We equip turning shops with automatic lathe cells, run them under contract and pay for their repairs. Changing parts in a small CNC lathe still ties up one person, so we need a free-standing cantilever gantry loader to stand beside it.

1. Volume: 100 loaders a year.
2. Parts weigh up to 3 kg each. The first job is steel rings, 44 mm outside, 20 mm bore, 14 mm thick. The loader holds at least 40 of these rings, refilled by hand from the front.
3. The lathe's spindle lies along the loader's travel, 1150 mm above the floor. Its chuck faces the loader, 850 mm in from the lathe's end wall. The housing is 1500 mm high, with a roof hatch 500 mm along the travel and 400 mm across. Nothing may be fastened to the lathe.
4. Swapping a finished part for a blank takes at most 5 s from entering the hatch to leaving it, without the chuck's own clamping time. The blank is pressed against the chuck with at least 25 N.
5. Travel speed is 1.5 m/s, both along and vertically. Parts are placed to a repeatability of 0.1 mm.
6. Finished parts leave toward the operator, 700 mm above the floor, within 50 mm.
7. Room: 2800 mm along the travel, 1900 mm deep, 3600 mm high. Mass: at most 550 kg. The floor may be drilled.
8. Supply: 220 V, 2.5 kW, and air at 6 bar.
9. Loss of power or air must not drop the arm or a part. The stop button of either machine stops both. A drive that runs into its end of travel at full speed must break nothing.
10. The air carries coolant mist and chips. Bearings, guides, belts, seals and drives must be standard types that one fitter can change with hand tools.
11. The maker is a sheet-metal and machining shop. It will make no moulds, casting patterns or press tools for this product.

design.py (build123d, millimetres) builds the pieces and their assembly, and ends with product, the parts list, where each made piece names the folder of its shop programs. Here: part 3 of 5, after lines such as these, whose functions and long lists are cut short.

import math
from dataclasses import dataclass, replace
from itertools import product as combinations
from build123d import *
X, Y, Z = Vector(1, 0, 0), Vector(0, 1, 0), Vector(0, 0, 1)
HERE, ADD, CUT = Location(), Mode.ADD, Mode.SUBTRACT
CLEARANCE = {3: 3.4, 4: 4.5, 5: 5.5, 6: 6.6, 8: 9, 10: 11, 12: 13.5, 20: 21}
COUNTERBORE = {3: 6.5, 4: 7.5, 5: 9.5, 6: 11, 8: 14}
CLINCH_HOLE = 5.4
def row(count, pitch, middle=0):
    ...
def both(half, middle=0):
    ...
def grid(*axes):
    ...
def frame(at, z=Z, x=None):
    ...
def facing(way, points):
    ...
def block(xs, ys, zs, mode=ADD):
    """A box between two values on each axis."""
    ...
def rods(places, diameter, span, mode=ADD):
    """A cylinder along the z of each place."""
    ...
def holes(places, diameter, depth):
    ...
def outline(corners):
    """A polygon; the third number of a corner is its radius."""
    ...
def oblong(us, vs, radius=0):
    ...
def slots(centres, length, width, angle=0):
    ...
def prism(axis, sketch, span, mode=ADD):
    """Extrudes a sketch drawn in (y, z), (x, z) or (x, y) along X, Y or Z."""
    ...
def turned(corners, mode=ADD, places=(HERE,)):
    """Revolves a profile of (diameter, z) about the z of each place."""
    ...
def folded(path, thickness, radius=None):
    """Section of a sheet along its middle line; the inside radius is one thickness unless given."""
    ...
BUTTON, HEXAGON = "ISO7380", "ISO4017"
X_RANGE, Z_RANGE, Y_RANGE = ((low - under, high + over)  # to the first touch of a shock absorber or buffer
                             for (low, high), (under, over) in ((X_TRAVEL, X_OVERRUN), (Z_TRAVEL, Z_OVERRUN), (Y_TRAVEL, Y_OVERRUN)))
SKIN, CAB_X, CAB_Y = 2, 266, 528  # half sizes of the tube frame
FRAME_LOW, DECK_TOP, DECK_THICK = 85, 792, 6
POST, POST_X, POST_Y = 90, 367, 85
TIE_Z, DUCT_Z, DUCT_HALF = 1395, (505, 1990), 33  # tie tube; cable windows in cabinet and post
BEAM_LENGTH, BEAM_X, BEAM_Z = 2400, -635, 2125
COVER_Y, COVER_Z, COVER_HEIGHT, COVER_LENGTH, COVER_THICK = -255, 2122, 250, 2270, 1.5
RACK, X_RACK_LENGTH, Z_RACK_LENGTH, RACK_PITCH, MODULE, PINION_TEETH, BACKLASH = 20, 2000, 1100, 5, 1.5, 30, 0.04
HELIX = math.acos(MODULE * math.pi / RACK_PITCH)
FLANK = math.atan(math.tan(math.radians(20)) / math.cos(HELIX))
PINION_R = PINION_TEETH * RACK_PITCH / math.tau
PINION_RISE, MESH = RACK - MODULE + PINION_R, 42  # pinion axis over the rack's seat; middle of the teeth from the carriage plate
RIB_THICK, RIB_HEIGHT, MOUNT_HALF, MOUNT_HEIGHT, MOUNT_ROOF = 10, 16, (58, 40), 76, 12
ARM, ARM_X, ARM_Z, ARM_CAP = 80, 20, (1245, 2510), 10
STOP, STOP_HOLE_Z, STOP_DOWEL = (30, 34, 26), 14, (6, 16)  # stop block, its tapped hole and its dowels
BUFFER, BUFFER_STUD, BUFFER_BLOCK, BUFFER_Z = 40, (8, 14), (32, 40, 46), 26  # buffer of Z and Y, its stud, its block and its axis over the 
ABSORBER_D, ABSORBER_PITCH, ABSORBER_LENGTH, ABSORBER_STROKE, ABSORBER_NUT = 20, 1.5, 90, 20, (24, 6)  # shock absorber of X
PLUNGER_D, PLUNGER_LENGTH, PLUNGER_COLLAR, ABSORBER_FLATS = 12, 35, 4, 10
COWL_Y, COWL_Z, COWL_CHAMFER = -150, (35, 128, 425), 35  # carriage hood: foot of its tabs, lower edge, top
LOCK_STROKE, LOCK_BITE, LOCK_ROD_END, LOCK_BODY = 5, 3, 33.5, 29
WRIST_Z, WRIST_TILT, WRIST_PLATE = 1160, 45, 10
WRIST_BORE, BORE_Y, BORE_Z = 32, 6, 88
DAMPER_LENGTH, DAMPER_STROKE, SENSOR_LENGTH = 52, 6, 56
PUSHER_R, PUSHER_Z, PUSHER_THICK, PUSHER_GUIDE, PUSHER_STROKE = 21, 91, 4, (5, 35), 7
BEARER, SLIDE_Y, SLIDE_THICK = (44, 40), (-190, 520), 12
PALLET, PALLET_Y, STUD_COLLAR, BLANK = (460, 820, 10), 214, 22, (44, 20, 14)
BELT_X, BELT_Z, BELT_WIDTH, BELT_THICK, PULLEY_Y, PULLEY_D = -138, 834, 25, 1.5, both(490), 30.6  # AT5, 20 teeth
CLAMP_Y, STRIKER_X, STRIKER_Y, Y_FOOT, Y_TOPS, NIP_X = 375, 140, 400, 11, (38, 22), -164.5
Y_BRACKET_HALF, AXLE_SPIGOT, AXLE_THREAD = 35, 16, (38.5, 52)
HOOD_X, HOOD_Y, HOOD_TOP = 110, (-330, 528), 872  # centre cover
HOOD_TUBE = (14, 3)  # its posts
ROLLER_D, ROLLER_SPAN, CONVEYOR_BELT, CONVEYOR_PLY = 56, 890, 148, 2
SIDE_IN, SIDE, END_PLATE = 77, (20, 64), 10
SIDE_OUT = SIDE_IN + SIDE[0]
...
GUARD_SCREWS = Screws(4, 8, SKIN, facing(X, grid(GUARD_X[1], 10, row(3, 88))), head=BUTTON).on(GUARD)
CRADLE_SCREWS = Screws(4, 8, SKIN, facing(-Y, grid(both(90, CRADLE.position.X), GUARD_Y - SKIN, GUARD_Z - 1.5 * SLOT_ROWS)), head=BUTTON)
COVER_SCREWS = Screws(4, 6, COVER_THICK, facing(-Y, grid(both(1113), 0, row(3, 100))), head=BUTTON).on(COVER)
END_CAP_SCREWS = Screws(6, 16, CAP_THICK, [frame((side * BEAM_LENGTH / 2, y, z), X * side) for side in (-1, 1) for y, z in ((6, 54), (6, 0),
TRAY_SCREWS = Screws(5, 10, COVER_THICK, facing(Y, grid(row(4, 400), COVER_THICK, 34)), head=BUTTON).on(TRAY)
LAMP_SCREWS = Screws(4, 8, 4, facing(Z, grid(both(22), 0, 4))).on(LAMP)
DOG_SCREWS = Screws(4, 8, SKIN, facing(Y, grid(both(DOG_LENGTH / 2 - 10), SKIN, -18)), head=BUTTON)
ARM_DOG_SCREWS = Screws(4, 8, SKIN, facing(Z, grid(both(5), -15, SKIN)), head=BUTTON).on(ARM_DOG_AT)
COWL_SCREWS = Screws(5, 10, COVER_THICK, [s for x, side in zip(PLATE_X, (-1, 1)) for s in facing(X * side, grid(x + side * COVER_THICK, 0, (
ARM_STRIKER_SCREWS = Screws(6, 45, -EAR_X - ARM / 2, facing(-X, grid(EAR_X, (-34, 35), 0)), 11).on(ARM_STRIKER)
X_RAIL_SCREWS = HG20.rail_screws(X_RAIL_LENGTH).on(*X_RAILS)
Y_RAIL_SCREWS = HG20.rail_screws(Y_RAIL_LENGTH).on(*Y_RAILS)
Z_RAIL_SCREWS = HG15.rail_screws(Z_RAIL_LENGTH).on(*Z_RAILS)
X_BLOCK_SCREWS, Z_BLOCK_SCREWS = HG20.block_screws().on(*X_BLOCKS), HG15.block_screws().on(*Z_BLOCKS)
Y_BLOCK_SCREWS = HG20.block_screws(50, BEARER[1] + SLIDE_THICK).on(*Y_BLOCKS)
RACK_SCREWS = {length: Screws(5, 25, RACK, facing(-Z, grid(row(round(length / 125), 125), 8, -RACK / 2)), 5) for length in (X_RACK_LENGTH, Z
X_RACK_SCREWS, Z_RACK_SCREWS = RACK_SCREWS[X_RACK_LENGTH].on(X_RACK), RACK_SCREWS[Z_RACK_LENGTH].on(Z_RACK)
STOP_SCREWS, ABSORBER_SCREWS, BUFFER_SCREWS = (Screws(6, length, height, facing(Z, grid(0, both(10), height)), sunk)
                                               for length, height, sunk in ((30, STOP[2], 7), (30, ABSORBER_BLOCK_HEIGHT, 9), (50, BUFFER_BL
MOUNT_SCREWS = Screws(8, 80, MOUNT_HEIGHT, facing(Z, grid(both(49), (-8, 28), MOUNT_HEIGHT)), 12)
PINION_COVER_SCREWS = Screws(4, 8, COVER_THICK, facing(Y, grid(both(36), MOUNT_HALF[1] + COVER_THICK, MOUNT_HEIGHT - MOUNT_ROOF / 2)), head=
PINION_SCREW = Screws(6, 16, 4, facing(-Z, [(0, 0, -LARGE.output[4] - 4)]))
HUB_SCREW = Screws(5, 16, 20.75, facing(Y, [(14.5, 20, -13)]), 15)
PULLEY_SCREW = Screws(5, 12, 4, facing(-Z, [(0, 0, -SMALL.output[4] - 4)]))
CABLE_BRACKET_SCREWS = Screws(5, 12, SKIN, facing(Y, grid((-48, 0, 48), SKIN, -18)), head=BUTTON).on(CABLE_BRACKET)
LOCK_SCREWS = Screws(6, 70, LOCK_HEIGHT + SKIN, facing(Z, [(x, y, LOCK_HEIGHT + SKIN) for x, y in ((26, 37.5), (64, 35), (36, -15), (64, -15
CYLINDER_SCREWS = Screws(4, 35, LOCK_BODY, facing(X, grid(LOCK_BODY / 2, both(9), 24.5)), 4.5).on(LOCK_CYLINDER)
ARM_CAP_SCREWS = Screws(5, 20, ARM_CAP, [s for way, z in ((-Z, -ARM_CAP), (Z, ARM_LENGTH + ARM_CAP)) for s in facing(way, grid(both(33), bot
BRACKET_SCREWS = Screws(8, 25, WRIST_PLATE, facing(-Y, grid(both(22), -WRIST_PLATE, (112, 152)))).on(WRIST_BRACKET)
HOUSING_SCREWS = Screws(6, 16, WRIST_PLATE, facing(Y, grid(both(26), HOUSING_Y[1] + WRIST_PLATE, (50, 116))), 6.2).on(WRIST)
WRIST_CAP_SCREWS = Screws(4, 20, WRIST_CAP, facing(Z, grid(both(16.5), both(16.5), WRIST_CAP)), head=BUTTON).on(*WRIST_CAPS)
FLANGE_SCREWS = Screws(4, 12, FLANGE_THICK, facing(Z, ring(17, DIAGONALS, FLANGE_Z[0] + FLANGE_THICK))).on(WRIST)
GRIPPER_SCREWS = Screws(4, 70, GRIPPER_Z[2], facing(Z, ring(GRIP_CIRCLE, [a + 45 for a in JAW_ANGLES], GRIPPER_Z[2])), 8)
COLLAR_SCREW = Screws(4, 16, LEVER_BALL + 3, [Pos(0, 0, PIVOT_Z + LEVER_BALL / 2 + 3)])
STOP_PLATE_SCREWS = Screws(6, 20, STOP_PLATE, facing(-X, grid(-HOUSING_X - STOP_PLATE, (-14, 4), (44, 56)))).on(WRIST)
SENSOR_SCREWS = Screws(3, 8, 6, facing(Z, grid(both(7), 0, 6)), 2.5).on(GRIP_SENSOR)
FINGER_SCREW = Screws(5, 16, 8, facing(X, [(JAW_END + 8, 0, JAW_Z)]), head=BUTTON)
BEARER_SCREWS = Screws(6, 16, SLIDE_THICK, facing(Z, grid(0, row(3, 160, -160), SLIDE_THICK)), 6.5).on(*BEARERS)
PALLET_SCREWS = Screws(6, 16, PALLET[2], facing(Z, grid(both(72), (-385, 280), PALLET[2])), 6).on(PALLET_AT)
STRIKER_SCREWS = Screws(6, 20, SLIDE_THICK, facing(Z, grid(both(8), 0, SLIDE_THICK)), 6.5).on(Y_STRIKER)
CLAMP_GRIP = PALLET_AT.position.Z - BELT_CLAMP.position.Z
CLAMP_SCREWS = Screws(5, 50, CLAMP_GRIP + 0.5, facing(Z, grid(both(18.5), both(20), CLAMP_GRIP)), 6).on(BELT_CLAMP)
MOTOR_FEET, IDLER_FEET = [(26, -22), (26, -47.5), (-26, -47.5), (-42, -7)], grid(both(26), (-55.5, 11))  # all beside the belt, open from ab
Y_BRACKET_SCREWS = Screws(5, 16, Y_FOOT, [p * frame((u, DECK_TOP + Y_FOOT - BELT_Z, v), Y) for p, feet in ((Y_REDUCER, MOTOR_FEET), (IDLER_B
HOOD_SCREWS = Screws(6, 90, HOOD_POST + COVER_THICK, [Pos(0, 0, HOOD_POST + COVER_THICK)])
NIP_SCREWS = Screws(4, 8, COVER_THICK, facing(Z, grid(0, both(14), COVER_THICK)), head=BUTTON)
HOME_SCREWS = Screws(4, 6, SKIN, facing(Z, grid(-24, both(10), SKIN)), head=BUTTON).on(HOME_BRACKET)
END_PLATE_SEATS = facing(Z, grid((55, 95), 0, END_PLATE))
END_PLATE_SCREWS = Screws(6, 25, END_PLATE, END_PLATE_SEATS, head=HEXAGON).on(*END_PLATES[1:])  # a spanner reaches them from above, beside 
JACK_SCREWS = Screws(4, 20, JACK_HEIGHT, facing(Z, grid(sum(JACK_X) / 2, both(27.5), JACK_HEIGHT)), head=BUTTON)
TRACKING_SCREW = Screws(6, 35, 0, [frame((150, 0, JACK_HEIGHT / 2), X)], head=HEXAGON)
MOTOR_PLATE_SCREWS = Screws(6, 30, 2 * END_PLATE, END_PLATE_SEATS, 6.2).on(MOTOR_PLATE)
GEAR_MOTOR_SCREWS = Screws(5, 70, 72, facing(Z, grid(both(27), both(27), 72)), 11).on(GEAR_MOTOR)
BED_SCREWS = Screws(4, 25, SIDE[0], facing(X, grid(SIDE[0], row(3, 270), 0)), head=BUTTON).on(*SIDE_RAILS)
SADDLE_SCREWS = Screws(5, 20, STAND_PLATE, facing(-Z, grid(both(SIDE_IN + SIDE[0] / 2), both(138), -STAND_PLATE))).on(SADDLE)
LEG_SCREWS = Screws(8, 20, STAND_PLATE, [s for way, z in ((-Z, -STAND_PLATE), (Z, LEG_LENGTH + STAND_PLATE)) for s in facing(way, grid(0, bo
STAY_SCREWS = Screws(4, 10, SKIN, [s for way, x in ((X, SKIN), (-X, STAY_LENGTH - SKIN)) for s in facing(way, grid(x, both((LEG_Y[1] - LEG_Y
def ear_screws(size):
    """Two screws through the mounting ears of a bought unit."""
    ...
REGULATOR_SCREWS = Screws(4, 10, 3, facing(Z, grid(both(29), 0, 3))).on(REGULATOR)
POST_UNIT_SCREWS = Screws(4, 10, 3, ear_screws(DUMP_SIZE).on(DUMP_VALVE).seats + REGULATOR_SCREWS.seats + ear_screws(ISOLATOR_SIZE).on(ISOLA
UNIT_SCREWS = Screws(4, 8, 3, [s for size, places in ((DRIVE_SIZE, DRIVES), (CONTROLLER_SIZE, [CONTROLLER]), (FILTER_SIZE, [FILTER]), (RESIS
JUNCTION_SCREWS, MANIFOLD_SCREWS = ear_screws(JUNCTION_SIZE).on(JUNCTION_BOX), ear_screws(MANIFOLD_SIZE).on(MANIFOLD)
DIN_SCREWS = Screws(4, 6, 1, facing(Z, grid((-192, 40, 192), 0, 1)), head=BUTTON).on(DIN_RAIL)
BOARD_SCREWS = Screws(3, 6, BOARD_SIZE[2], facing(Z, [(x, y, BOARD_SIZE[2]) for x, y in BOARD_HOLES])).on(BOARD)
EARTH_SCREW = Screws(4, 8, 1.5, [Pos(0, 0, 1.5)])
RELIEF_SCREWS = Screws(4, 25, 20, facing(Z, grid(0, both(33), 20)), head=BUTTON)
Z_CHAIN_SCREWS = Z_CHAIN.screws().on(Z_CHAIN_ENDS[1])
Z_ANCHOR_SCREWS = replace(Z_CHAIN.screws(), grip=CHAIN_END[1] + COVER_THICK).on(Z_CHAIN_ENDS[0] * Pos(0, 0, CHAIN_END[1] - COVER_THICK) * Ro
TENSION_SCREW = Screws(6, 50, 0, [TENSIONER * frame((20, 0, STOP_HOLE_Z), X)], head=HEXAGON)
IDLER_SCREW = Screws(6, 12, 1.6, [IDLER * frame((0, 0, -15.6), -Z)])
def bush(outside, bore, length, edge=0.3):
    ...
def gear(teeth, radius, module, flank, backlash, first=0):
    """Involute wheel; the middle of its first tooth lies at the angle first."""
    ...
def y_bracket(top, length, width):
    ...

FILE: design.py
def make_idler_bracket():
    with BuildPart() as bracket:
        y_bracket(Y_TOPS[1], both(Y_BRACKET_HALF), (-61, 20))
        NIP_SCREWS.on(NIP_GUARDS[1]).tap(IDLER_BRACKET)
        prism(Y, slots(IDLER_FEET, 12, CLEARANCE[5]), (DECK_TOP - BELT_Z, 0), CUT)
        holes([HERE], AXLE_SPIGOT, SMALL.plate)
    return bracket.part


IDLER_BEARING_Z = (-14, 8)


def make_idler():
    half = [(21, 8), (SEATS[6901], 8), (SEATS[6901], 14.5), (25, 15), (36, 15), (36, 13.5), (PULLEY_D, 13.5)]  # seats of 6901 bearings
    with BuildPart() as idler:
        turned(half + [(d, -z) for d, z in half[::-1]])
    return idler.part


def make_idler_axle():
    """Its spigot sits in the bracket, and a nut M12 draws its flange tight"""
    (start, end), spigot = AXLE_THREAD, AXLE_SPIGOT - 0.03
    with BuildPart() as axle:
        turned([(0, -14), (11.4, -14), (11.99, -13.7), (11.99, 14), (15, 14), (15, 16), (30, 16), (30, 26), (spigot, 26), (spigot, 34.5), (spigot - 1, 35),
                (9.5, 35), (9.5, start), (12, start), (12, end - 1.2), (9.6, end), (0, end)])
        IDLER_SCREW.tap(IDLER)
    return axle.part


def nip_guard(place):
    skirt, mid = NIP_X - place.position.X, COVER_THICK / 2
    with BuildPart() as guard:
        prism(Y, folded([(SMALL.plate / 2, mid), (skirt, mid), (skirt, DECK_TOP + 3 - place.position.Z)], COVER_THICK), both(37))
        NIP_SCREWS.clear()
    return guard.part


def make_pulley_guard():
    return nip_guard(NIP_GUARDS[0])


def make_idler_guard():
    return nip_guard(NIP_GUARDS[1])


def make_pulley_washer():
    return bush(20.5, CLEARANCE[5], 3)


def make_belt_post():
    with BuildPart() as support:
        block(both(24), both(30), (0, CLAMP_GRIP - SLIDE_THICK))
        CLAMP_SCREWS.clear(BELT_CLAMP)
    return support.part


def make_striker():
    with BuildPart() as striker:
        block(both(STOP[0] / 2), both(STOP[0] / 2), (DECK_TOP + 5 - SLIDE_LOW, 0))
        STRIKER_SCREWS.tap(Y_STRIKER)
    return striker.part


def make_centre_cover():
    mid, low, bend = COVER_THICK / 2, DECK_TOP + 1 - HOOD_TOP, 2 * COVER_THICK
    with BuildPart() as cover:
        prism(Y, folded([(mid - HOOD_X, low), (mid - HOOD_X, -mid), (HOOD_X - mid, -mid), (HOOD_X - mid, low)], COVER_THICK), (HOOD_Y[0] + bend, HOOD_Y[1]))
        prism(X, folded([(HOOD_Y[0] + mid, low), (HOOD_Y[0] + mid, -mid), (0, -mid)], COVER_THICK), both(HOOD_X - bend))
        block(both(5, -HOOD_X), (PULLEY_Y[1] - 38, HOOD_Y[1]), (low, -6), CUT)  # over the reducer
        holes([HOOD.inverse() * GLAND], 16.4, COVER_THICK)
        HOOD_SCREWS.on(*HOOD_POSTS).clear(HOOD)
    return cover.part


def make_cover_post():
    with BuildPart() as pillar:
        rods([HERE], HOOD_TUBE[0], (0, HOOD_POST))
        Hole(HOOD_TUBE[0] / 2 - HOOD_TUBE[1])
    return pillar.part


def make_switch_bracket():
    with BuildPart() as bracket:
        prism(Y, folded([(-34, SKIN / 2), (0, SKIN / 2), (0, 82)], SKIN), both(18))
        rods([HOME_BRACKET.inverse() * HOME_SWITCH], 16.4, (0, 60), CUT)
        HOME_SCREWS.clear(HOME_BRACKET)
    return bracket.part


# ================================================================ Conveyor
def make_side_rail():
    (width, height), span = SIDE, both(ROLLER_SPAN / 2 - 12)
    with BuildPart() as rail:
        prism(Y, oblong((0, width), both(height / 2), 1.5), span)
        for z in both(15):
            prism(Y, oblong((width - 3, width + 3), both(4, z), 1), span, CUT)
            prism(Y, oblong((4, width - 7), both(8, z), 0.5), span, CUT)
        BED_SCREWS.clear(SIDE_RAILS[1])
        END_PLATE_SCREWS.tap(SIDE_RAILS[1], width)
        for place in SIDE_RAILS:
            SADDLE_SCREWS.tap(place, 9)
            JACK_SCREWS.on(*END_PLATES[2:]).tap(place)
    return rail.part


def make_conveyor_bed():
    side, top = SIDE_IN - SKIN / 2, (ROLLER_D - SKIN) / 2
    with BuildPart() as bed:
        prism(Y, folded([(-side, -10), (-side, top), (side, top), (side, -10)], SKIN), both(ROLLER_SPAN / 2 - 35))
        BED_SCREWS.clinch(BED)
    return bed.part


def make_bearing_plate():
    half = SIDE[1] / 2
    with BuildPart() as plate:
        prism(Z, outline([(-half, -half, 20), (115, -half, 3), (115, half, 3), (-half, half, 20)]), (0, END_PLATE))
        turned([(0, 0), (29, 0), (SEATS[6001], 0.5), (SEATS[6001], 8), (23, 8), (23, END_PLATE), (0, END_PLATE)], CUT)  # seat of a 6001 bearing
        prism(Z, slots([tuple(s.position)[:2] for s in END_PLATE_SEATS], 18, 6.6), (0, END_PLATE), CUT)
    return plate.part


def make_jack_block():
    with BuildPart() as jack:
        block(JACK_X, both(SIDE[1] / 2), (0, JACK_HEIGHT))
        holes(TRACKING_SCREW.seats, TRACKING_SCREW.size, TRACKING_SCREW.length)
        JACK_SCREWS.clear()
    return jack.part


def make_motor_plate():
    with BuildPart() as plate:
        prism(Z, oblong((-42, 175), (-82, 38), 6), (0, END_PLATE))
        Hole(8)
        MOTOR_PLATE_SCREWS.clear(MOTOR_PLATE)
        GEAR_MOTOR_SCREWS.tap(MOTOR_PLATE, END_PLATE)
    return plate.part


def roller(right):
    half = lambda end: [(ROLLER_D, 30), (ROLLER_D - CROWN, SIDE_IN - 2), (16, SIDE_IN - 2), (16, SIDE_OUT), (12 + TIGHT, SIDE_OUT), (12 + TIGHT, SIDE_OUT + 7.5), (11.98, SIDE_OUT + 8.2), (11.98, end - 0.5), (11, end), (0, end)]
    turned(half(right) + [(d, -z) for d, z in half(SIDE_OUT + 9.5)[::-1]])


ROLLER_KEY_Z = SIDE_OUT + 38


def keyway(shaft, width, length, z):
    """Seat of a DIN 6885 A key, on the +x side of a shaft."""
    prism(X, slots([(0, z)], length, width, 90), (shaft / 2 - 0.6 * width, shaft), CUT)


def make_drive_roller():
    with BuildPart() as drum:
        roller(SIDE_OUT + 54)
        keyway(12, 4, 20, ROLLER_KEY_Z)
    return drum.part


def make_tail_roller():
    with BuildPart() as drum:
        roller(SIDE_OUT + 9.5)
    return drum.part


def make_saddle():
    with BuildPart() as saddle:
        prism(Z, oblong((-SIDE_OUT, LEG_X + LEG[0] / 2 - CONVEYOR_AT[0]), both(150), 4), (-STAND_PLATE, 0))
        SADDLE_SCREWS.clear(SADDLE)
        LEG_SCREWS.on(*LEGS).clear(SADDLE)
    return saddle.part


def make_sole():
    with BuildPart() as sole:
        prism(Z, oblong(both(LEG[0] / 2 + 2), both(122), 3), (0, STAND_PLATE))
        Hole(CLEARANCE[10] / 2)  # for a floor anchor M10
        LEG_SCREWS.on(*LEGS).clear(SOLE)
    return sole.part


def make_leg():
    half = LEG[0] / 2
    tee = outline([(1, -5), (1, 5), (-4, 5), (-4, 10), (-7, 10), (-12, 5), (-12, -5), (-7, -10), (-4, -10), (-4, -5)])  # slot 10 of the 45 series
    with BuildSketch() as section:
        RectangleRounded(*LEG, 3)
        with Locations(*[turn * p for turn in HALF_TURN for p in (Pos(half, -half), Pos(half, half), Pos(0, LEG[0]) * Rot(0, 0, 90))]):
            add(tee, mode=CUT)
        RectangleRounded(29, 17, 2, mode=CUT)
    with BuildPart() as leg:
        extrude(section.sketch, LEG_LENGTH)
        LEG_SCREWS.tap()
        STAY_SCREWS.tap(LEGS[0], 8)
    return leg.part


def make_conveyor_stay():
    mid = SKIN / 2
    with BuildPart() as stay:
        prism(Y, folded([(mid, -42), (mid, -mid), (STAY_LENGTH - mid, -mid), (STAY_LENGTH - mid, -42)], SKIN), both(90))
        STAY_SCREWS.clear(STAY)
    return stay.part


# ================================================================ Bought parts
def hexagon(flats, span, mode=ADD):
    with BuildSketch() as sketch:
        RegularPolygon(flats / 2, 6, major_radius=False)
    prism(Z, sketch.sketch, span, mode)


def make_screw(head, size, length):
    shank = [(0, -length), (size - 0.8, -length), (size, 0.4 - length), (size, 0)]
    with BuildPart() as screw:
        if head == HEXAGON:
            turned([*shank, (0, 0)])
            hexagon(10, (0, 4))
        elif head == BUTTON:
            across, height, key = {4: (7.6, 2.2, 2.5), 5: (9.5, 2.75, 3), 6: (10.5, 3.3, 4)}[size]
            turned([*shank, (across, 0), (0.9 * across, 0.4 * height), (0.5 * across, height), (0, height)])
            hexagon(key, (0.45 * height, height), CUT)
        else:
            height, (across, key) = size, {3: (5.5, 2.5), 4: (7, 3), 5: (8.5, 4), 6: (10, 5), 8: (13, 6), 12: (18, 10)}[size]
            turned([*shank, (across, 0), (across, height), (0, height)])
            hexagon(key, (0.45 * height, height), CUT)
    return screw.part


def make_nut(size, flats, height):
    with BuildPart() as nut:
        hexagon(flats, (0, height))
        Hole(size / 2)
    return nut.part


def make_damper():
    with BuildPart() as damper:
        turned([(3.04, 0), (9, 0), (10, 0.5), (10, DAMPER_LENGTH), (0, DAMPER_LENGTH), (0, 14 + DAMPER_STROKE), (7, 14 + DAMPER_STROKE), (7, 10), (3.04, 10)])
        hexagon(4, (DAMPER_LENGTH - 4, DAMPER_LENGTH), CUT)
    return damper.part


def make_damper_rod():
    with BuildPart() as rod:
        rods([HERE], 3, (0, 10 + DAMPER_STROKE))
        rods([HERE], 6.96, (10 + DAMPER_STROKE, 14 + DAMPER_STROKE))
    return rod.part


def make_pusher_screw():
    shank, length = PUSHER_GUIDE
    with BuildPart() as screw:
        turned([(0, -length - 3), (8, -length - 3), (8, -length), (shank - 0.07, -length), (shank - 0.07, 0), (4, 0), (4, PUSHER_THICK), (0, PUSHER_THICK)])
        hexagon(3, (-length - 3, -length - 1), CUT)
    return screw.part


def make_grip_sensor():
    with BuildPart() as sensor:
        prism(Z, oblong(both(11.5), both(4.5), 1), (0, SENSOR_SCREWS.grip))
        SENSOR_SCREWS.clear(GRIP_SENSOR)
    return sensor.part


def make_dowel(diameter, length):
    with BuildPart() as dowel:
        rods([HERE], diameter, (0, length))
        chamfer(dowel.edges().filter_by(GeomType.CIRCLE), 0.3)
    return dowel.part


def make_o_ring(bore):
    with BuildPart() as seal:
        Torus(bore / 2 + 1, 1)
    return seal.part


def make_race(number, outer):
    bore, outside, width = BEARINGS[number]
    split = round(bore + 0.32 * (outside - bore), 1)
    return bush(outside, split + 0.1, width) if outer else bush(split, bore, width, 0.1)


def make_key(shaft, width, length):
    with BuildPart() as key:
        prism(X, slots([(0, 0)], length, width, 90), (shaft / 2 - 0.6 * width, shaft / 2 + 0.4 * width))
    return key.part


def keyed_bore(shaft, width, span):
    rods([HERE], shaft, span, CUT)
    block((0, shaft / 2 + 0.4 * width + 0.3), both(width / 2), span, CUT)


def make_foot():
    with BuildPart() as foot:
        turned([(0, 0), (100, 0), (100, 7), (84, 16), (34, 26), (20, 26), (20, FRAME_LOW + 19), (0, FRAME_LOW + 19)])
        hexagon(24, (26, 38))
        rods([Pos(37, 0, 0)], CLEARANCE[10], (0, 26), CUT)  # for a floor anchor M10, outboard of the lug
        rods([Pos(37, 0, 0)], 24, (7, 26), CUT)  # flat seat for its washer and socket
    return foot.part


def rail_section(guide, play=0):
    (width, height), half = guide.rail, guide.rail[0] / 2 + play
    side = [(half, 0), (half, 0.3 * height + play), (half - 2, 0.42 * height + play), (half - 2, 0.58 * height - play), (half, 0.7 * height - play), (half, height - 1.5 + play), (half - 1.5, height + play)]
    return outline(side + [(-y, z) for y, z in side[::-1]])


def make_rail(guide, length):
    seats = guide.rail_screws(length).seats
    with BuildPart() as rail:
        prism(X, rail_section(guide), both(length / 2))
        holes(seats, guide.bore, guide.rail[1])
        holes(seats, COUNTERBORE[guide.screw], guide.sunk)
    return rail.part


def make_ball_block(guide):
    length, width, height = guide.block
    with BuildPart() as runner:
        block(both(guide.steel / 2), both(width / 2), (4.5, height))
        block(both(length / 2), both(width / 2 - 0.5), (4.5, height - 1))
        prism(X, rail_section(guide, 0.03), both(length), CUT)
        guide.block_screws().tap()
    return runner.part


def make_rack(length):
    half = lambda height: RACK_PITCH / 4 - BACKLASH / 2 - (height + MODULE - RACK) * math.tan(FLANK)
    root, lead = RACK - 2.25 * MODULE, Vector(math.tan(HELIX), 0, 1) * RACK
    teeth = [(x + side * half(y), y) for x in row(length // RACK_PITCH, -RACK_PITCH) for side, y in ((1, root), (1, RACK), (-1, RACK), (-1, root))]
    section = Face(Wire.make_polygon([(-length / 2, root), (-length / 2, 0), (length / 2, 0), (length / 2, root), *teeth]))
    with BuildPart() as rack:
        extrude(Pos(-lead / 2) * section, lead.length, dir=lead)
        RACK_SCREWS[length].clear()
    return rack.part


def make_pinion():
    half, middle = 11, MESH - MOUNT_HEIGHT
    twist = math.degrees(half * math.tan(HELIX) / PINION_R)
    section = Pos(0, 0, middle - half) * gear(PINION_TEETH, PINION_R, MODULE, FLANK, BACKLASH, -90 - twist).face()
    with BuildPart() as pinion:
        add(Solid.extrude_linear_with_rotation(section, (0, 0, middle - half), (0, 0, 2 * half), 2 * twist))
        rods([HERE], 36, (middle + half, -4))
        rods([HERE], 28, (middle - half, -LARGE.output[4] - 1), CUT)
        keyed_bore(LARGE.output[3], LARGE.key, (middle - half, 0))
    return pinion.part


def make_servo(unit, length):
    half, (pilot, circle, size, shaft, _) = unit.size / 2, unit.motor
    with BuildPart() as servo:
        prism(Z, oblong(both(half), both(half), 4), (0, length - 25))
        rods([HERE], unit.size - 12, (length - 25, length))  # encoder cap
        for x, y in grid(both(half), both(half)):
            prism(Z, oblong(both(half * 0.38, x), both(half * 0.38, y), 5), (8, length - 25), CUT)
        for z in servo_plugs(length):
            block(both(10), (half - 8, half + 14), both(9, z))
        rods([HERE], pilot - 0.04, (-3, 0))
        rods([HERE], shaft + 0.06, (-3, length - 30), CUT)
        rods([HERE], half + 1, (15, 70), CUT)
        unit.motor_screws().clear()
    return servo.part


def servo_plugs(length):
    """Power and encoder sockets, along the motor."""
    return length - 45, length - 13


def make_rotor(unit):
    *_, shaft, reach = unit.motor
    with BuildPart() as rotor:
        rods([HERE], shaft, (-reach, 78))
        rods([HERE], unit.size / 2, (15.05, 69.95))
    return rotor.part


def make_reducer(unit, inlet=None):
    """Case of an in-line reducer, or of a right-angle one whose motor sits at inlet."""
    half, (pilot, circle, _, shaft, _) = unit.size / 2, unit.output
    face = inlet or Pos(0, 0, unit.length) * Rot(0, 0, 90)
    with BuildPart() as case:
        rods([HERE], unit.size, (0, 50 if inlet else unit.length - 30))
        rods([HERE], pilot - 0.04, (-3, 0))
        if circle > unit.size:
            prism(Z, oblong(both(half), both(half), 3), (0, 14))
        if inlet:
            prism(Z, oblong(both(half), both(half), 6), both(half, inlet.position.Z))
        extrude(face * oblong(both(half), both(half), 4), -40 if inlet else -30)
        rods([HERE], shaft + 5.06, (-3, 15), CUT)
        rods([HERE], unit.size - 16, (15, carrier_end(unit, inlet)), CUT)
        holes([face], unit.motor[0], 4)
        holes([face], 44.06, unit.motor[4] + 3)
        rods(HUB_SCREW.on(face).seats, 10, (-15, half), CUT)  # for the key of the clamp hub
        holes([face], 12.06, 78 if inlet else unit.motor[4] + 20)
        unit.output_screws().tap()
        unit.motor_screws().on(face).tap()
    return case.part


def carrier_end(unit, inlet):
    return inlet.position.Z - 7 if inlet else unit.length - unit.motor[4] - 16


def make_reducer_input(unit, inlet=None):
    *_, shaft, reach = unit.motor
    with BuildPart() as hub:
        rods([HERE], 44, (-reach - 2.95, -6))
        rods([HERE], 12, (-77 if inlet else -reach - 26, -reach))
        rods([HERE], shaft, (-reach, 0), CUT)
        block((0, 22), both(0.75), (-reach, 0), CUT)
        HUB_SCREW.clear()
        HUB_SCREW.tap(wall=20)
    return hub.part


def key_z(unit):
    return -unit.output[4] / 2 - 2


def make_reducer_output(unit, screw, inlet=None):
    *_, shaft, reach = unit.output
    with BuildPart() as output:
        end = carrier_end(unit, inlet) - 0.05
        turned([(0, -reach), (shaft - 1, -reach), (shaft, 0.5 - reach), (shaft, -4), (shaft + 5, -4), (shaft + 5, 15.05), (unit.size - 18, 15.05), (unit.size - 18, end), (0, end)])
        holes([Pos(0, 0, end)], 13, 10.5)  # round the sun wheel
        keyway(shaft, unit.key, 25, key_z(unit))
        screw.tap()
    return output.part


def make_pulley():
    shoulder = -HOOD_X - BELT_X - 4
    with BuildSketch() as grooves:
        with PolarLocations(PULLEY_D / 2, 20):
            Polygon((-1.2, -1.25), (0.2, -1.9), (0.2, 1.9), (-1.2, 1.25), align=None)
    with BuildPart() as pulley:
        turned([(0, -15), (36, -15), (36, -13.5), (PULLEY_D, -13.5), (PULLEY_D, 13.5), (36, 13.5), (36, 15), (26, 15), (26, shoulder), (0, shoulder)])
        prism(Z, grooves.sketch, both(13.5), CUT)
        rods([HERE], 21, (-15, shoulder + 3 - SMALL.output[4]), CUT)
        keyed_bore(SMALL.output[3], SMALL.key, (-15, shoulder))
    return pulley.part


def make_belt(span, diameter, thickness, width):
    with BuildPart() as belt:
        prism(X, slots([(0, 0)], span + diameter + 2 * thickness, diameter + 2 * thickness), both(width / 2))
        prism(X, slots([(0, 0)], span + diameter, diameter), both(width / 2), CUT)
    return belt.part


def make_belt_clamp():
    with BuildPart() as clamp:
        block(both(24), both(30), (-12, -0.5))
        block(both(BELT_WIDTH / 2 + 0.5), both(30), (-BELT_THICK, 0), CUT)
        CLAMP_SCREWS.tap(BELT_CLAMP, 12)
    return clamp.part


def make_buffer():
    stud, length = BUFFER_STUD
    with BuildPart() as buffer:
        turned([(0, -length), (stud, -length), (stud, 0), (BUFFER, 0), (BUFFER, BUFFER - 2), (BUFFER - 4, BUFFER), (0, BUFFER)])
    return buffer.part


def make_absorber():
    guide, floor = PLUNGER_LENGTH - ABSORBER_STROKE, PLUNGER_LENGTH + PLUNGER_COLLAR
    with BuildPart() as absorber:
        turned([(PLUNGER_D + 0.04, 0), (ABSORBER_D - 2, 0), (ABSORBER_D, 1), (ABSORBER_D, ABSORBER_LENGTH - 1), (ABSORBER_D - 2, ABSORBER_LENGTH), (0, ABSORBER_LENGTH),
                (0, floor), (PLUNGER_D + 2, floor), (PLUNGER_D + 2, guide), (PLUNGER_D + 0.04, guide)])
        for y in both(ABSORBER_D / 2):  # spanner flats
            block(both(ABSORBER_D / 2), both(1.5, y), (0, ABSORBER_FLATS), CUT)
    return absorber.part


def make_absorber_plunger():
    with BuildPart() as plunger:
        rods([HERE], PLUNGER_D, (0, PLUNGER_LENGTH))
        rods([HERE], PLUNGER_D + 1.96, (PLUNGER_LENGTH, PLUNGER_LENGTH + PLUNGER_COLLAR))
    return plunger.part


def make_oiler():
    with BuildPart() as oiler:
        turned([(0, -33.5), (6, -33.5), (6, -16), (8, -16), (8, 0), (20, 0), (20, 36), (16, 40), (0, 40)])
    return oiler.part


def make_proximity_switch(diameter, length):
    with BuildPart() as switch:
        turned([(0, 0), (diameter, 0), (diameter, length - 8), (diameter - 3, length - 8), (diameter - 3, length), (0, length)])
    return switch.part


def make_gland():
    with BuildPart() as gland:
        turned([(10, -8), (16, -8), (16, 0), (15.2, 5.5), (21.2, 5.5), (21.2, 19), (15.2, 25), (10, 25)])
        hexagon(19, (0, 3.5))
        Hole(5)
    return gland.part


def make_lock_cylinder():
    with BuildPart() as cylinder:
        prism(Z, oblong(both(LOCK_BODY / 2), both(LOCK_BODY / 2), 1), (0, 30))
        rods([HERE], 16, (8, 14 + LOCK_STROKE), CUT)
        rods([HERE], 8.06, (8, 30), CUT)
        CYLINDER_SCREWS.clear(LOCK_CYLINDER)
    return cylinder.part


def make_lock_rod():
    with BuildPart() as rod:
        turned([(0, 8), (15.94, 8), (15.94, 14), (8, 14), (8, LOCK_ROD_END), (6, LOCK_ROD_END), (6, LOCK_ROD_END + 8), (0, LOCK_ROD_END + 8)])
    return rod.part


def make_air_fitting():
    with BuildPart() as fitting:
        turned([(1.6, -3), (3, -3), (3, 0), (6, 0), (6, 8), (3, 8), (3, 3), (1.6, 3)])
    return fitting.part


def unit_case(size):
    """Case of a bought unit, with an ear at each end."""
    width, height, depth = size
    prism(Z, oblong(both(width / 2), both(height / 2), 3), (0, depth))
    block(both(12), both(height / 2 + 13), (0, 3))
    ear_screws(size).clear()

def make_servo_drive():
    width, height, depth = DRIVE_SIZE
    with BuildPart() as drive:
        unit_case(DRIVE_SIZE)
        for z in row(8, 12, 60):  # heat sink
            block((width / 2 - 12, width), both(height), both(4, z), CUT)
        for y in DRIVE_SOCKETS:  # motor, encoder, bus, supply and safe-stop sockets
            block(both(9), both(12, y), (depth, depth + 10))
    return drive.part


def make_socket_unit(size, sockets):
    with BuildPart() as unit:
        unit_case(size)
        for x, y in sockets:
            block(both(9, x), both(6, y), (size[2], size[2] + 8))
    return unit.part


def make_manifold():
    width, height, depth = MANIFOLD_SIZE
    with BuildPart() as manifold:
        unit_case(MANIFOLD_SIZE)
        for y in row(4, 16):  # three valves side by side
            block(both(width), both(1, y), (depth - 14, depth), CUT)
    return manifold.part


def make_dump_valve():
    with BuildPart() as valve:
        unit_case(DUMP_SIZE)
        block(both(14), (-34, 6), (DUMP_SIZE[2], 54))  # coil
        rods([frame((11, 0, 48), Y)], 12, (-56, -34))  # silencer
        rods([Pos(0, 26, 0)], 16, (DUMP_SIZE[2], 44))
    return valve.part


def make_regulator():
    with BuildPart() as regulator:
        block(both(36), both(12), (0, 3))
        block(both(21), both(20), (0, 48))
        turned([(0, -86), (8, -86), (8, -76), (26, -72), (34, -60), (34, 0), (24, 20), (24, 32), (30, 32), (28, 60), (0, 60)], places=[frame((0, 0, 27), Y)])  # bowl and knob
        rods([HERE], 12, (48, 60))
        rods([frame((0, 0, 68), X)], 30, both(9))  # gauge
        rods([frame((21, 11, 27), X)], 10, (0, 22))  # plug for the shop's air hose
        REGULATOR_SCREWS.clear(REGULATOR)
    return regulator.part


def make_isolator():
    with BuildPart() as isolator:
        unit_case(ISOLATOR_SIZE)
        rods([Pos(0, 22, 0)], 40, (ISOLATOR_SIZE[2], 36))
        block(both(5), both(18, 22), (36, 46))
        rods([Pos(0, -24, 0)], 22, (ISOLATOR_SIZE[2], 33))
    return isolator.part


def make_lamp():
    stem = Pos(0, 0, 34) * Rot(5, 0, 0) * frame((0, 0, 0), Y)
    with BuildPart() as lamp:
        prism(Z, oblong(both(30), both(16), 6), (0, 4))
        block(both(9), both(11), (4, 30))
        turned([(0, -16), (12, -16), (12, -12), (46, -12), (46, 12), (12, 12), (12, 16), (0, 16)], places=[frame((0, 0, 34), X)])
        turned([(0, 0), (18, 0), (18, 58), (34, 64), (42, 68), (42, 108), (40, 110), (44, 112), (44, 196), (48, 197), (48, 204), (0, 204)], places=[stem])
        LAMP_SCREWS.clear(LAMP)
    return lamp.part


def make_pendant():
    half, face, height = PENDANT[0] / 2, -PENDANT[1] / 2, PENDANT[2]
    with BuildPart() as pendant:
        prism(Y, oblong(both(half), (0, height), 18), both(-face))
        fillet(pendant.faces().sort_by(Axis.Y)[0].edges(), 6)
        block((-85, 88), (face, face + 2), (24, 148), CUT)  # screen
        block((96, 126), (face, face + 1), (24, 126), CUT)  # jog keys
        rods(facing(-Y, grid(-106, face, row(6, 20, 82))), 13, (0, 1.5))  # function keys
        prism(Y, oblong((-half - 36, -half + 10), (20, 145), 6), both(12))  # hand strap
        block((-half - 30, -half), both(6), (0, height), CUT)
    return pendant.part


def make_stop_button():
    with BuildPart() as button:
        turned([(0, 0), (22, 0), (22, 12), (38, 12), (34, 22), (0, 24)])
    return button.part


def make_fan():
    with BuildPart() as fan:
        prism(Z, oblong(both(60), both(60), 5), (0, 25))
        Hole(57)
        rods([HERE], 44, (0, 24))
        with Locations(*[Rot(0, 0, a) * Pos(39, 0, 12) * Rot(40, 0, 0) for a in range(0, 360, 60)]):
            Box(38, 24, 1.5)
        FAN_SCREWS.tap(FAN)
    return fan.part


def make_din_rail():
    """Top-hat rail 35 x 7.5, EN 60715."""
    side = [(13.5, 0), (13.5, 6.5), (17.5, 6.5), (17.5, 7.5), (12.5, 7.5), (12.5, 1)]
    with BuildPart() as rail:
        prism(X, outline(side + [(-y, z) for y, z in side[::-1]]), both(200))
        DIN_SCREWS.clear(DIN_RAIL)
    return rail.part


def make_rail_unit(name):
    _, width, depth = RAIL_UNITS[name]
    with BuildPart() as unit:
        block(both(width / 2), both(42), (4, depth - 16))
        block(both(width / 2), both(23), (4, depth))
        block(both(width), both(17.5), (6.5, 7.5), CUT)
        block(both(width), both(15.5), (0, 7.5), CUT)
        holes(facing(Z, grid(row(int(width // 9), 9), both(33), depth - 16)), 5, 4)  # terminal screws
    return unit.part


def make_standoff():
    with BuildPart() as standoff:
        hexagon(5.5, (-10, 0))
        rods([HERE], 3, (-15, -10))
        holes([HERE], 3, 7)
    return standoff.part


def make_earth_lug():
    with BuildPart() as lug:
        prism(Z, slots([(0, 6)], 22, 10, 90), (0, EARTH_SCREW.grip))
        rods([frame((0, 0, 3.5), Y)], 5.5, (8, 18))
        Hole(2.15)
    return lug.part


def make_grommet(hole):
    with BuildPart() as grommet:
        turned([(hole - 5, -8), (hole - 1, -8), (hole + 0.04, -7), (hole + 0.04, 0), (hole + 5, 0), (hole + 5, 2), (hole - 5, 2)])
    return grommet.part


def make_cable_entry():
    with BuildPart() as entry:
        add(make_grommet(BAND_HOLE))
        rods([HERE], BAND_HOLE - 2, (-4, 2))
        for x, y, cable in DECK_LEADS:
            rods([Pos(x, y, 0)], cable, (-4, 2), CUT)
    return entry.part


def make_air_filter():
    depth = AIR_FILTER_SCREWS.grip
    with BuildPart() as grille:
        prism(Z, oblong(both(75), both(75), 5), (0, depth))
        prism(Z, oblong(both(59), both(59), 3), (0, depth - 3), CUT)
        prism(Z, slots(grid(0, row(13, 9)), 112, 5.5), (0, depth), CUT)
        AIR_FILTER_SCREWS.clear()
    return grille.part


def make_liner(window, depth):
    """Flanged rubber edging in a window of any shape."""
    with BuildPart() as liner:
        for gap, span, mode in ((0.02, (-depth, 0), ADD), (2.5, (0, 2), ADD), (-2, (-depth, 2), CUT)):
            prism(Z, Face(window.face().outer_wire().offset_2d(gap)), span, mode)
    return liner.part


def make_clinch_nut():
    with BuildPart() as nut:
        turned([(4, -0.9), (CLINCH_HOLE, -0.9), (CLINCH_HOLE, 0), (7.9, 0), (7.9, 2), (4, 2)])
    return nut.part


def make_cable_clamp():
    with BuildPart() as clamp:
        block(both(7), both(38), (0, RELIEF_SCREWS.grip))
        for y, cable in zip(BAND, BAND_D):
            rods([frame((0, y, X_CHAIN.height / 2), X)], cable, both(7), CUT)
        RELIEF_SCREWS.clear()
    return clamp.part


def make_chain_end(chain):
    length, floor = CHAIN_END
    with BuildPart() as end:
        block((0, length), both(chain.width / 2), (0, chain.height))
        block((0, length), both(chain.width / 2 - 4), (floor, chain.height), CUT)
        chain.screws().clear()
    return end.part


def make_lathe_socket():
    with BuildPart() as socket:
        turned([(0, -14), (16, -14), (16, 0), (20, 0), (20, 2), (16, 2), (16, 10), (13, 10), (13, 2), (0, 2)])
    return socket.part


def make_gear_motor():
    with BuildPart() as motor:
        prism(Z, oblong((-40, 50), (-36, 40), 10), (0, 72))
        rods([frame((0, 4, 37), X)], 70, (50, 190))
        rods([HERE], 20.06, (0, 66), CUT)
        rods([HERE], 44, (22, 50), CUT)
        GEAR_MOTOR_SCREWS.clear(GEAR_MOTOR)
    return motor.part


def make_gear_motor_output():
    with BuildPart() as output:
        rods([HERE], 20, (1, 64))
        rods([HERE], 42, (22.05, 49.95))
        keyed_bore(12, 4, (0, 64))
    return output.part


def make_blank():
    return bush(*BLANK, 1)


# ================================================================ Parts list
S235, DC01, ALLOY, PROFILE, C45, FREE_CUTTING = "mild steel S235", "steel DC01", "aluminium 6061-T6", "aluminium 6063-T6", "steel C45", "free-cutting steel 11SMnPb30"
TEMPERED = "alloy steel 42CrMo4"  # bought quenched and tempered
GREY, PALE, SAGE, ORANGE, RED, DARK = "#969188 paint", "#c6c5b0 paint", "#a4a896 paint", "#f05a14 paint", "#b92c14 paint", "#4b4645 paint"
BRIGHT, BLACK, MATT_BLACK = "aluminium", "blackened steel", "#161616 paint"
MADE = {name: look for look, names in {
    (S235, GREY): ["Long rail", "Upright", "Cross rail", "Post pad", "Floor pan", "Deck", "Left skin", "Right skin", "Foot lug", "Rail bar"],
    (DC01, GREY): ["Front skin", "Rear cover"],
    (DC01, ORANGE): ["Rim side", "Rim end", "Guard", "Guard return"],
    (S235, SAGE): ["Bracket plate", "Bracket shelf", "Bracket gusset"],
    (S235, PALE): ["Post foot", "Post rib", "Left post", "Right post", "Tie tube", "Head plate", "Large gusset", "Gusset flange", "Small gusset"],
    (DC01, PALE): ["Column panel"],
    (DC01, MATT_BLACK): ["Pendant cradle"],
    (DC01, SAGE): ["Left end cap", "Right end cap", "Beam cover", "Cable tray", "Carriage hood"],
    (DC01, DARK): ["Centre cover", "Pulley guard", "Idler guard", "Conveyor stay"],
    (DC01, "zinc steel"): ["Cable bracket", "Switch bracket", "Conveyor bed", "Pinion cover", "Switch dog"],
    ("galvanised steel DX51D", "zinc steel"): ["Electrical panel"],
    ("FR4", "green plastic"): ["Output board"],
    (PROFILE, BRIGHT): ["Beam", "Arm", "Side rail", "Leg"],
    (ALLOY, BRIGHT): ["Stop block", "Absorber block", "Buffer block", "Carriage plate", "Drive mount", "Wrist bracket", "Wrist housing", "Wrist cap", "Arm striker", "Bearer", "Slide plate", "Pallet", "Motor bracket", "Idler bracket",
                      "Idler", "Belt post", "Striker", "Bearing plate", "Jack block", "Motor plate", "Saddle", "Sole", "Drive roller", "Tail roller"],
    (ALLOY, MATT_BLACK): ["Gripper block", "Gripper cylinder", "Stop plate"],
    ("aluminium 7075-T6", "black anodised aluminium"): ["Gripper head", "Gripper support"],
    (ALLOY, RED): ["Lock housing"],
    (DC01, RED): ["Lock cover"],
    (S235, "zinc steel"): ["Arm cap", "Cover post"],
    (FREE_CUTTING, BLACK): ["Guard spacer", "Pinion washer", "Pulley washer", "Idler axle", "Pallet stud"],
    (C45, BLACK): ["Lock pawl", "Finger"],
    (TEMPERED, BLACK): ["Rod collar", "Elbow lever", "Jaw"],
    (TEMPERED, "steel"): ["Rack piston", "Wrist shaft", "Gripper piston"],
    (S235, BLACK): ["Pusher"],
    ("spring steel", BLACK): ["Pusher spring"],
    (DC01, BLACK): ["Arm dog"],
}.items() for name in names}

SCREWS = {
    "Skin screw": SKIN_SCREWS, "Panel screw": PANEL_SCREWS, "Rim screw": RIM_SCREWS, "Fan screw": FAN_SCREWS, "Unit screw": UNIT_SCREWS, "Mounting rail screw": DIN_SCREWS,
    "Board screw": BOARD_SCREWS, "Earth screw": EARTH_SCREW.on(*EARTHS), "Bracket bolt": BRACKET_BOLTS, "Post bolt": FOOT_BOLTS, "Beam bolt": BEAM_BOLTS, "Column panel screw": COLUMN_PANEL_SCREWS,
    "Guard bolt": GUARD_BOLTS, "Return screw": RETURN_SCREWS, "Guard screw": GUARD_SCREWS, "Cradle screw": CRADLE_SCREWS, "Post unit screw": POST_UNIT_SCREWS, "Cover screw": COVER_SCREWS,
    "End cap screw": END_CAP_SCREWS, "Tray screw": TRAY_SCREWS, "Lamp screw": LAMP_SCREWS, "X rail screw": X_RAIL_SCREWS, "Y rail screw": Y_RAIL_SCREWS, "Z rail screw": Z_RAIL_SCREWS,
    "X block screw": X_BLOCK_SCREWS, "Y block screw": Y_BLOCK_SCREWS, "Z block screw": Z_BLOCK_SCREWS, "X rack screw": X_RACK_SCREWS, "Z rack screw": Z_RACK_SCREWS,
    "Absorber block screw": ABSORBER_SCREWS.on(*X_STOPS), "Z buffer screw": BUFFER_SCREWS.on(Z_STOP), "Y buffer screw": replace(BUFFER_SCREWS, length=45).on(*Y_STOPS),
    "Stop block screw": STOP_SCREWS.on(X_STRIKER), "Deck stop screw": replace(STOP_SCREWS, length=25).on(TENSIONER), "Hub screw": HUB_SCREW.on(X_SERVO, Y_SERVO, Z_SERVO),
    "Mount screw": MOUNT_SCREWS.on(*MOUNTS), "Reducer screw": LARGE.output_screws().on(X_REDUCER, Z_REDUCER),
    "Servo screw": LARGE.motor_screws().on(X_SERVO, Z_SERVO), "Pinion screw": PINION_SCREW.on(X_REDUCER, Z_REDUCER), "Y reducer screw": SMALL.output_screws().on(Y_REDUCER),
    "Y servo screw": SMALL.motor_screws().on(Y_SERVO), "Pulley screw": PULLEY_SCREW.on(Y_REDUCER), "Cable bracket screw": CABLE_BRACKET_SCREWS, "Junction screw": JUNCTION_SCREWS,
    "Lock screw": LOCK_SCREWS, "Cylinder screw": CYLINDER_SCREWS, "Arm cap screw": ARM_CAP_SCREWS, "Manifold screw": MANIFOLD_SCREWS, "Wrist bracket screw": BRACKET_SCREWS,
    "Housing screw": HOUSING_SCREWS, "Wrist cap screw": WRIST_CAP_SCREWS, "Flange screw": FLANGE_SCREWS, "Gripper screw": GRIPPER_SCREWS.on(*GRIPPERS),
    "Collar screw": COLLAR_SCREW.on(*GRIPPERS), "Finger screw": FINGER_SCREW.on(*JAWS), "Bearer screw": BEARER_SCREWS, "Pallet screw": PALLET_SCREWS,
    "Striker screw": STRIKER_SCREWS, "Clamp screw": CLAMP_SCREWS, "Y bracket screw": Y_BRACKET_SCREWS, "Tension screw": TENSION_SCREW,
    "Idler screw": IDLER_SCREW, "Centre cover screw": HOOD_SCREWS.on(*HOOD_POSTS), "Switch bracket screw": HOME_SCREWS, "Bearing plate screw": END_PLATE_SCREWS,
    "Motor plate screw": MOTOR_PLATE_SCREWS, "Gear motor screw": GEAR_MOTOR_SCREWS, "Bed screw": BED_SCREWS, "Saddle screw": SADDLE_SCREWS, "Leg screw": LEG_SCREWS.on(*LEGS),
    "Stay screw": STAY_SCREWS, "Pinion cover screw": PINION_COVER_SCREWS.on(*MOUNTS), "Nip guard screw": NIP_SCREWS.on(*NIP_GUARDS), "Cable clamp screw": RELIEF_SCREWS.on(*RELIEFS),
    "Stop plate screw": STOP_PLATE_SCREWS, "Sensor screw": SENSOR_SCREWS.on(*GRIPPERS), "Dog screw": DOG_SCREWS.on(*DOGS), "Hood screw": COWL_SCREWS, "Arm striker screw": ARM_STRIKER_SCREWS,
    "Filter screw": AIR_FILTER_SCREWS.on(*AIR_FILTERS), "Jack block screw": JACK_SCREWS.on(*END_PLATES[2:]), "Tracking screw": TRACKING_SCREW.on(*END_PLATES[2:]),
    "X chain screw": X_CHAIN.screws().on(*X_CHAIN_ENDS), "Z chain screw": Z_CHAIN_SCREWS, "Z anchor screw": Z_ANCHOR_SCREWS, "Arm dog screw": ARM_DOG_SCREWS,
}


# ================================================================ Cables and air lines
POWER, SIGNAL, AIR, WIRE = "black rubber", "dark grey rubber", "#20242c rubber", "blue plastic"


def spot(place, *at):
    return (place * Pos(*at)).position


def way(place, axis=Z):
    return (place * Pos(axis)).position - place.position


def lead(d, finish, *legs):
    """A cable through the corners of each leg (body, corners), bent to a little over three diameters; it hangs free between legs."""
    through = []
    for body, corners in legs:
        points = [Vector(c) for c in corners]
        ways = [(b - a).normalized() for a, b in zip(points, points[1:])]
        stations = [(points[0], ways[0])]
        room = [(b - a).length * (0.49 if 0 < k < len(ways) - 1 else 0.95) for k, (a, b) in enumerate(zip(points, points[1:]))]
        for corner, u, v, before, after in zip(points[1:], ways, ways[1:], room, room[1:]):
            cut = min(3.4 * d * math.tan(math.radians(u.get_angle(v)) / 2) + 1, before, after)
            stations += [(corner - u * cut, u), (corner + v * cut, v)]
        through += [[body, list(at), list(heading)] for at, heading in [*stations, (points[-1], ways[-1])]]
    return {"d": d, "finish": finish, "through": through}


def terminal(name, side, shift=0):
    x, _, depth = RAIL_UNITS[name]
    return spot(DIN_RAIL, x + shift, 33 * side, depth - 16)


def drive_socket(axis, k):
    return spot(DRIVES["YZX".index(axis)], 0, DRIVE_SOCKETS[k], DRIVE_SIZE[2] + 10)


def controller_socket(k):
    return spot(CONTROLLER, *CONTROLLER_SOCKETS[k], CONTROLLER_SIZE[2] + 8)


def servo_socket(axis, k):
    place, unit = {"X": (X_SERVO, LARGE), "Z": (Z_SERVO, LARGE), "Y": (Y_SERVO, SMALL)}[axis]
    return spot(place, 0, unit.size / 2 + 14, servo_plugs(SERVO_LENGTH[axis])[k])


def standing(at, height):
    """Out of a socket on the panel, to a height over the panel."""
    return [at, Vector(at.X, PANEL.position.Y + height, at.Z)]


def jumper(a, b, height, d=3, finish=WIRE):
    return lead(d, finish, ("frame", standing(a, height) + standing(b, height)[::-1]))


def through_panel(at, height, lane, y):
    port = spot(PANEL, PANEL_PORT[0] + lane, PANEL_PORT[1], height)
    return [*standing(at, height), port, (port.X, y, port.Z)]


def to_post(at, height, lane, y, layer=0):
    """From a socket through the panel and the left bracket to the foot of the post; layer 1 lies beside the band."""
    x, z = -POST_X - 6 + 14 * layer, DUCT_Z[0] - 7 + 14 * layer
    return [*through_panel(at, height, lane, y), (-225, y, z), (x, y, z)]


def on_carriage(*points):
    return [spot(CARRIAGE, *p) for p in points]


LOOP_LOW, LOOP_HIGH = TRAY_FLOOR + X_CHAIN.height / 2, X_CHAIN_ENDS[1].position.Z + X_CHAIN.height / 2 - BEAM_Z
JUNCTION_X, JUNCTION_Y = both(JUNCTION_SIZE[0] / 2, JUNCTION_BOX.position.X - ARM_X), both(JUNCTION_SIZE[1] / 2, JUNCTION_BOX.position.Y)
X_BEND = X_CHAIN.bend(X_CHAIN_ENDS[0], X_CHAIN_ENDS[1].position.X + X_RANGE[0] - ABSORBER_STROKE - X_CHAIN_ENDS[0].position.X)  # at the far end of its roll
Z_BEND = Z_CHAIN.bend(Z_CHAIN_ENDS[0], Z_CHAIN_ENDS[1].position.Z - Z_CHAIN_ENDS[0].position.Z)


def chained(d, finish, fixed, moving, bend, radius, y):
    """A line whose two legs meet in the bend of an energy chain."""
    turns = [bend * Rot(0, angle, 0) for angle in range(0, 181, 45)]
    arc = [[fixed[0], list(spot(turn, 0, y, -radius)), list(way(turn, -X))] for turn in turns]
    return {"d": d, "finish": finish, "through": lead(d, finish, fixed)["through"] + arc + lead(d, finish, moving)["through"]}


def chain_sides(chain, ends, bend, bodies):
    d, sides = chain.height / 3, []
    reach = [(end.position - bend.position).dot(way(bend, X)) for end in ends]
    for y, r in grid(both((chain.width - d) / 2), row(3, d, chain.radius)):
        fixed, moving = [spot(bend, reach[0] - x, y, -r) for x in (0, 20)], [spot(bend, reach[1] - x, y, r) for x in (20, 0)]
        sides.append(chained(d, "black plastic", *zip(bodies, (fixed, moving)), bend, r, y))
    return sides


def band(k, finish, start, end):
    """One of six lines that rise in the post and lie side by side in the X chain."""
    y, back, top = POST_Y + BAND[k], TRAY_Y + BAND[k], DUCT_Z[1] + 6
    anchor, driver = (spot(p, 0, BAND[k], X_CHAIN.height / 2) for p in X_CHAIN_ENDS)
    fixed = [*start(y), (-POST_X - 6, y, top), (-290, y, top), (-170, back, top), (-110, back, top), (-110, back, LOOP_LOW), anchor]
    return chained(BAND_D[k], finish, ("frame", fixed), ("carriage", [driver, *end(back)]), X_BEND, X_CHAIN.radius, BAND[k])


def to_x_servo(k):
    end, x = servo_socket("X", k), 85 + 12 * k
    return lambda y: [*on_carriage((x, y, LOOP_HIGH), (x, end.Y, LOOP_HIGH)), (ARM_X + x, end.Y, end.Z), end]


def to_z_servo(k):
    end, x, z = servo_socket("Z", k), 121 - 9 * k, 106 + 8 * k
    return lambda y: [*on_carriage((x, y, LOOP_HIGH), (x, 110, LOOP_HIGH), (x, 30, z), (x, end.Y, z)), (end.X, end.Y, BEAM_Z + z), end]


def to_junction(k):
    end = spot(JUNCTION_BOX, 14 + 13 * k, 0, JUNCTION_SIZE[2])
    return lambda y: [spot(CARRIAGE, 92 + 10 * k, y, LOOP_HIGH), (end.X, end.Y, BEAM_Z + LOOP_HIGH), end]


def to_arm(k, finish):
    """From the junction box up the hood, through the Z chain to the top of the arm, and down inside it to the valves."""
    lane, (low, high) = both(4.5)[k], [p.position.Z for p in ARM_PORTS]
    anchor, driver = (spot(p, 0, lane * side, Z_CHAIN.height / 2) for p, side in zip(Z_CHAIN_ENDS, (1, -1)))
    x, y, top, out = anchor.X - ARM_X, anchor.Y, COWL_Z[2] - 8 + lane, ARM_X - 65
    fixed = on_carriage((30 - lane, JUNCTION_Y[0], 122), (30 - lane, lane, 122), (-15, lane, 150), (x, lane, 150), (x, lane, top), (x, y, top))
    moving = [driver, driver + Z * 50, (out, y, high - 50), (out, y, high), (ARM_X, y, high), (ARM_X, y, low), (out, y, low), (out, y, MANIFOLD.position.Z + MANIFOLD_SIZE[1] / 2)]
    return chained(6, finish, ("carriage", [*fixed, anchor]), ("arm", moving), Z_BEND, Z_CHAIN.radius, lane)


def valve_port(valve, k, y):
    port = spot(MANIFOLD, MANIFOLD_SIZE[0] / 2, row(3, 16)[valve], 8 + 7 * k)
    return [port, (port.X, y, port.Z)]

def wrist_tube(k):
    port, y = WRIST_PORTS[k], WRIST.position.Y + BORE_Y + 4 * k
    bend = spot(port, 0, 0, 24)
    return lead(3, AIR, ("arm", [*valve_port(2, k, y), (bend.X - 14 * (1 - k), y, WRIST_Z + 151), bend, spot(port, 0, 0, 8)]))


def wrist_sensor_lead(k):
    tail, bend = (spot(WRIST * WRIST_SENSORS[k], 0, 0, SENSOR_LENGTH + out) for out in (0, 46))
    socket = spot(MANIFOLD, 20 - 28 * k, -MANIFOLD_SIZE[1] / 2, 29 - 7 * k)
    return lead(3, SIGNAL, ("arm", [tail, bend, (socket.X, socket.Y, bend.Z), socket]))
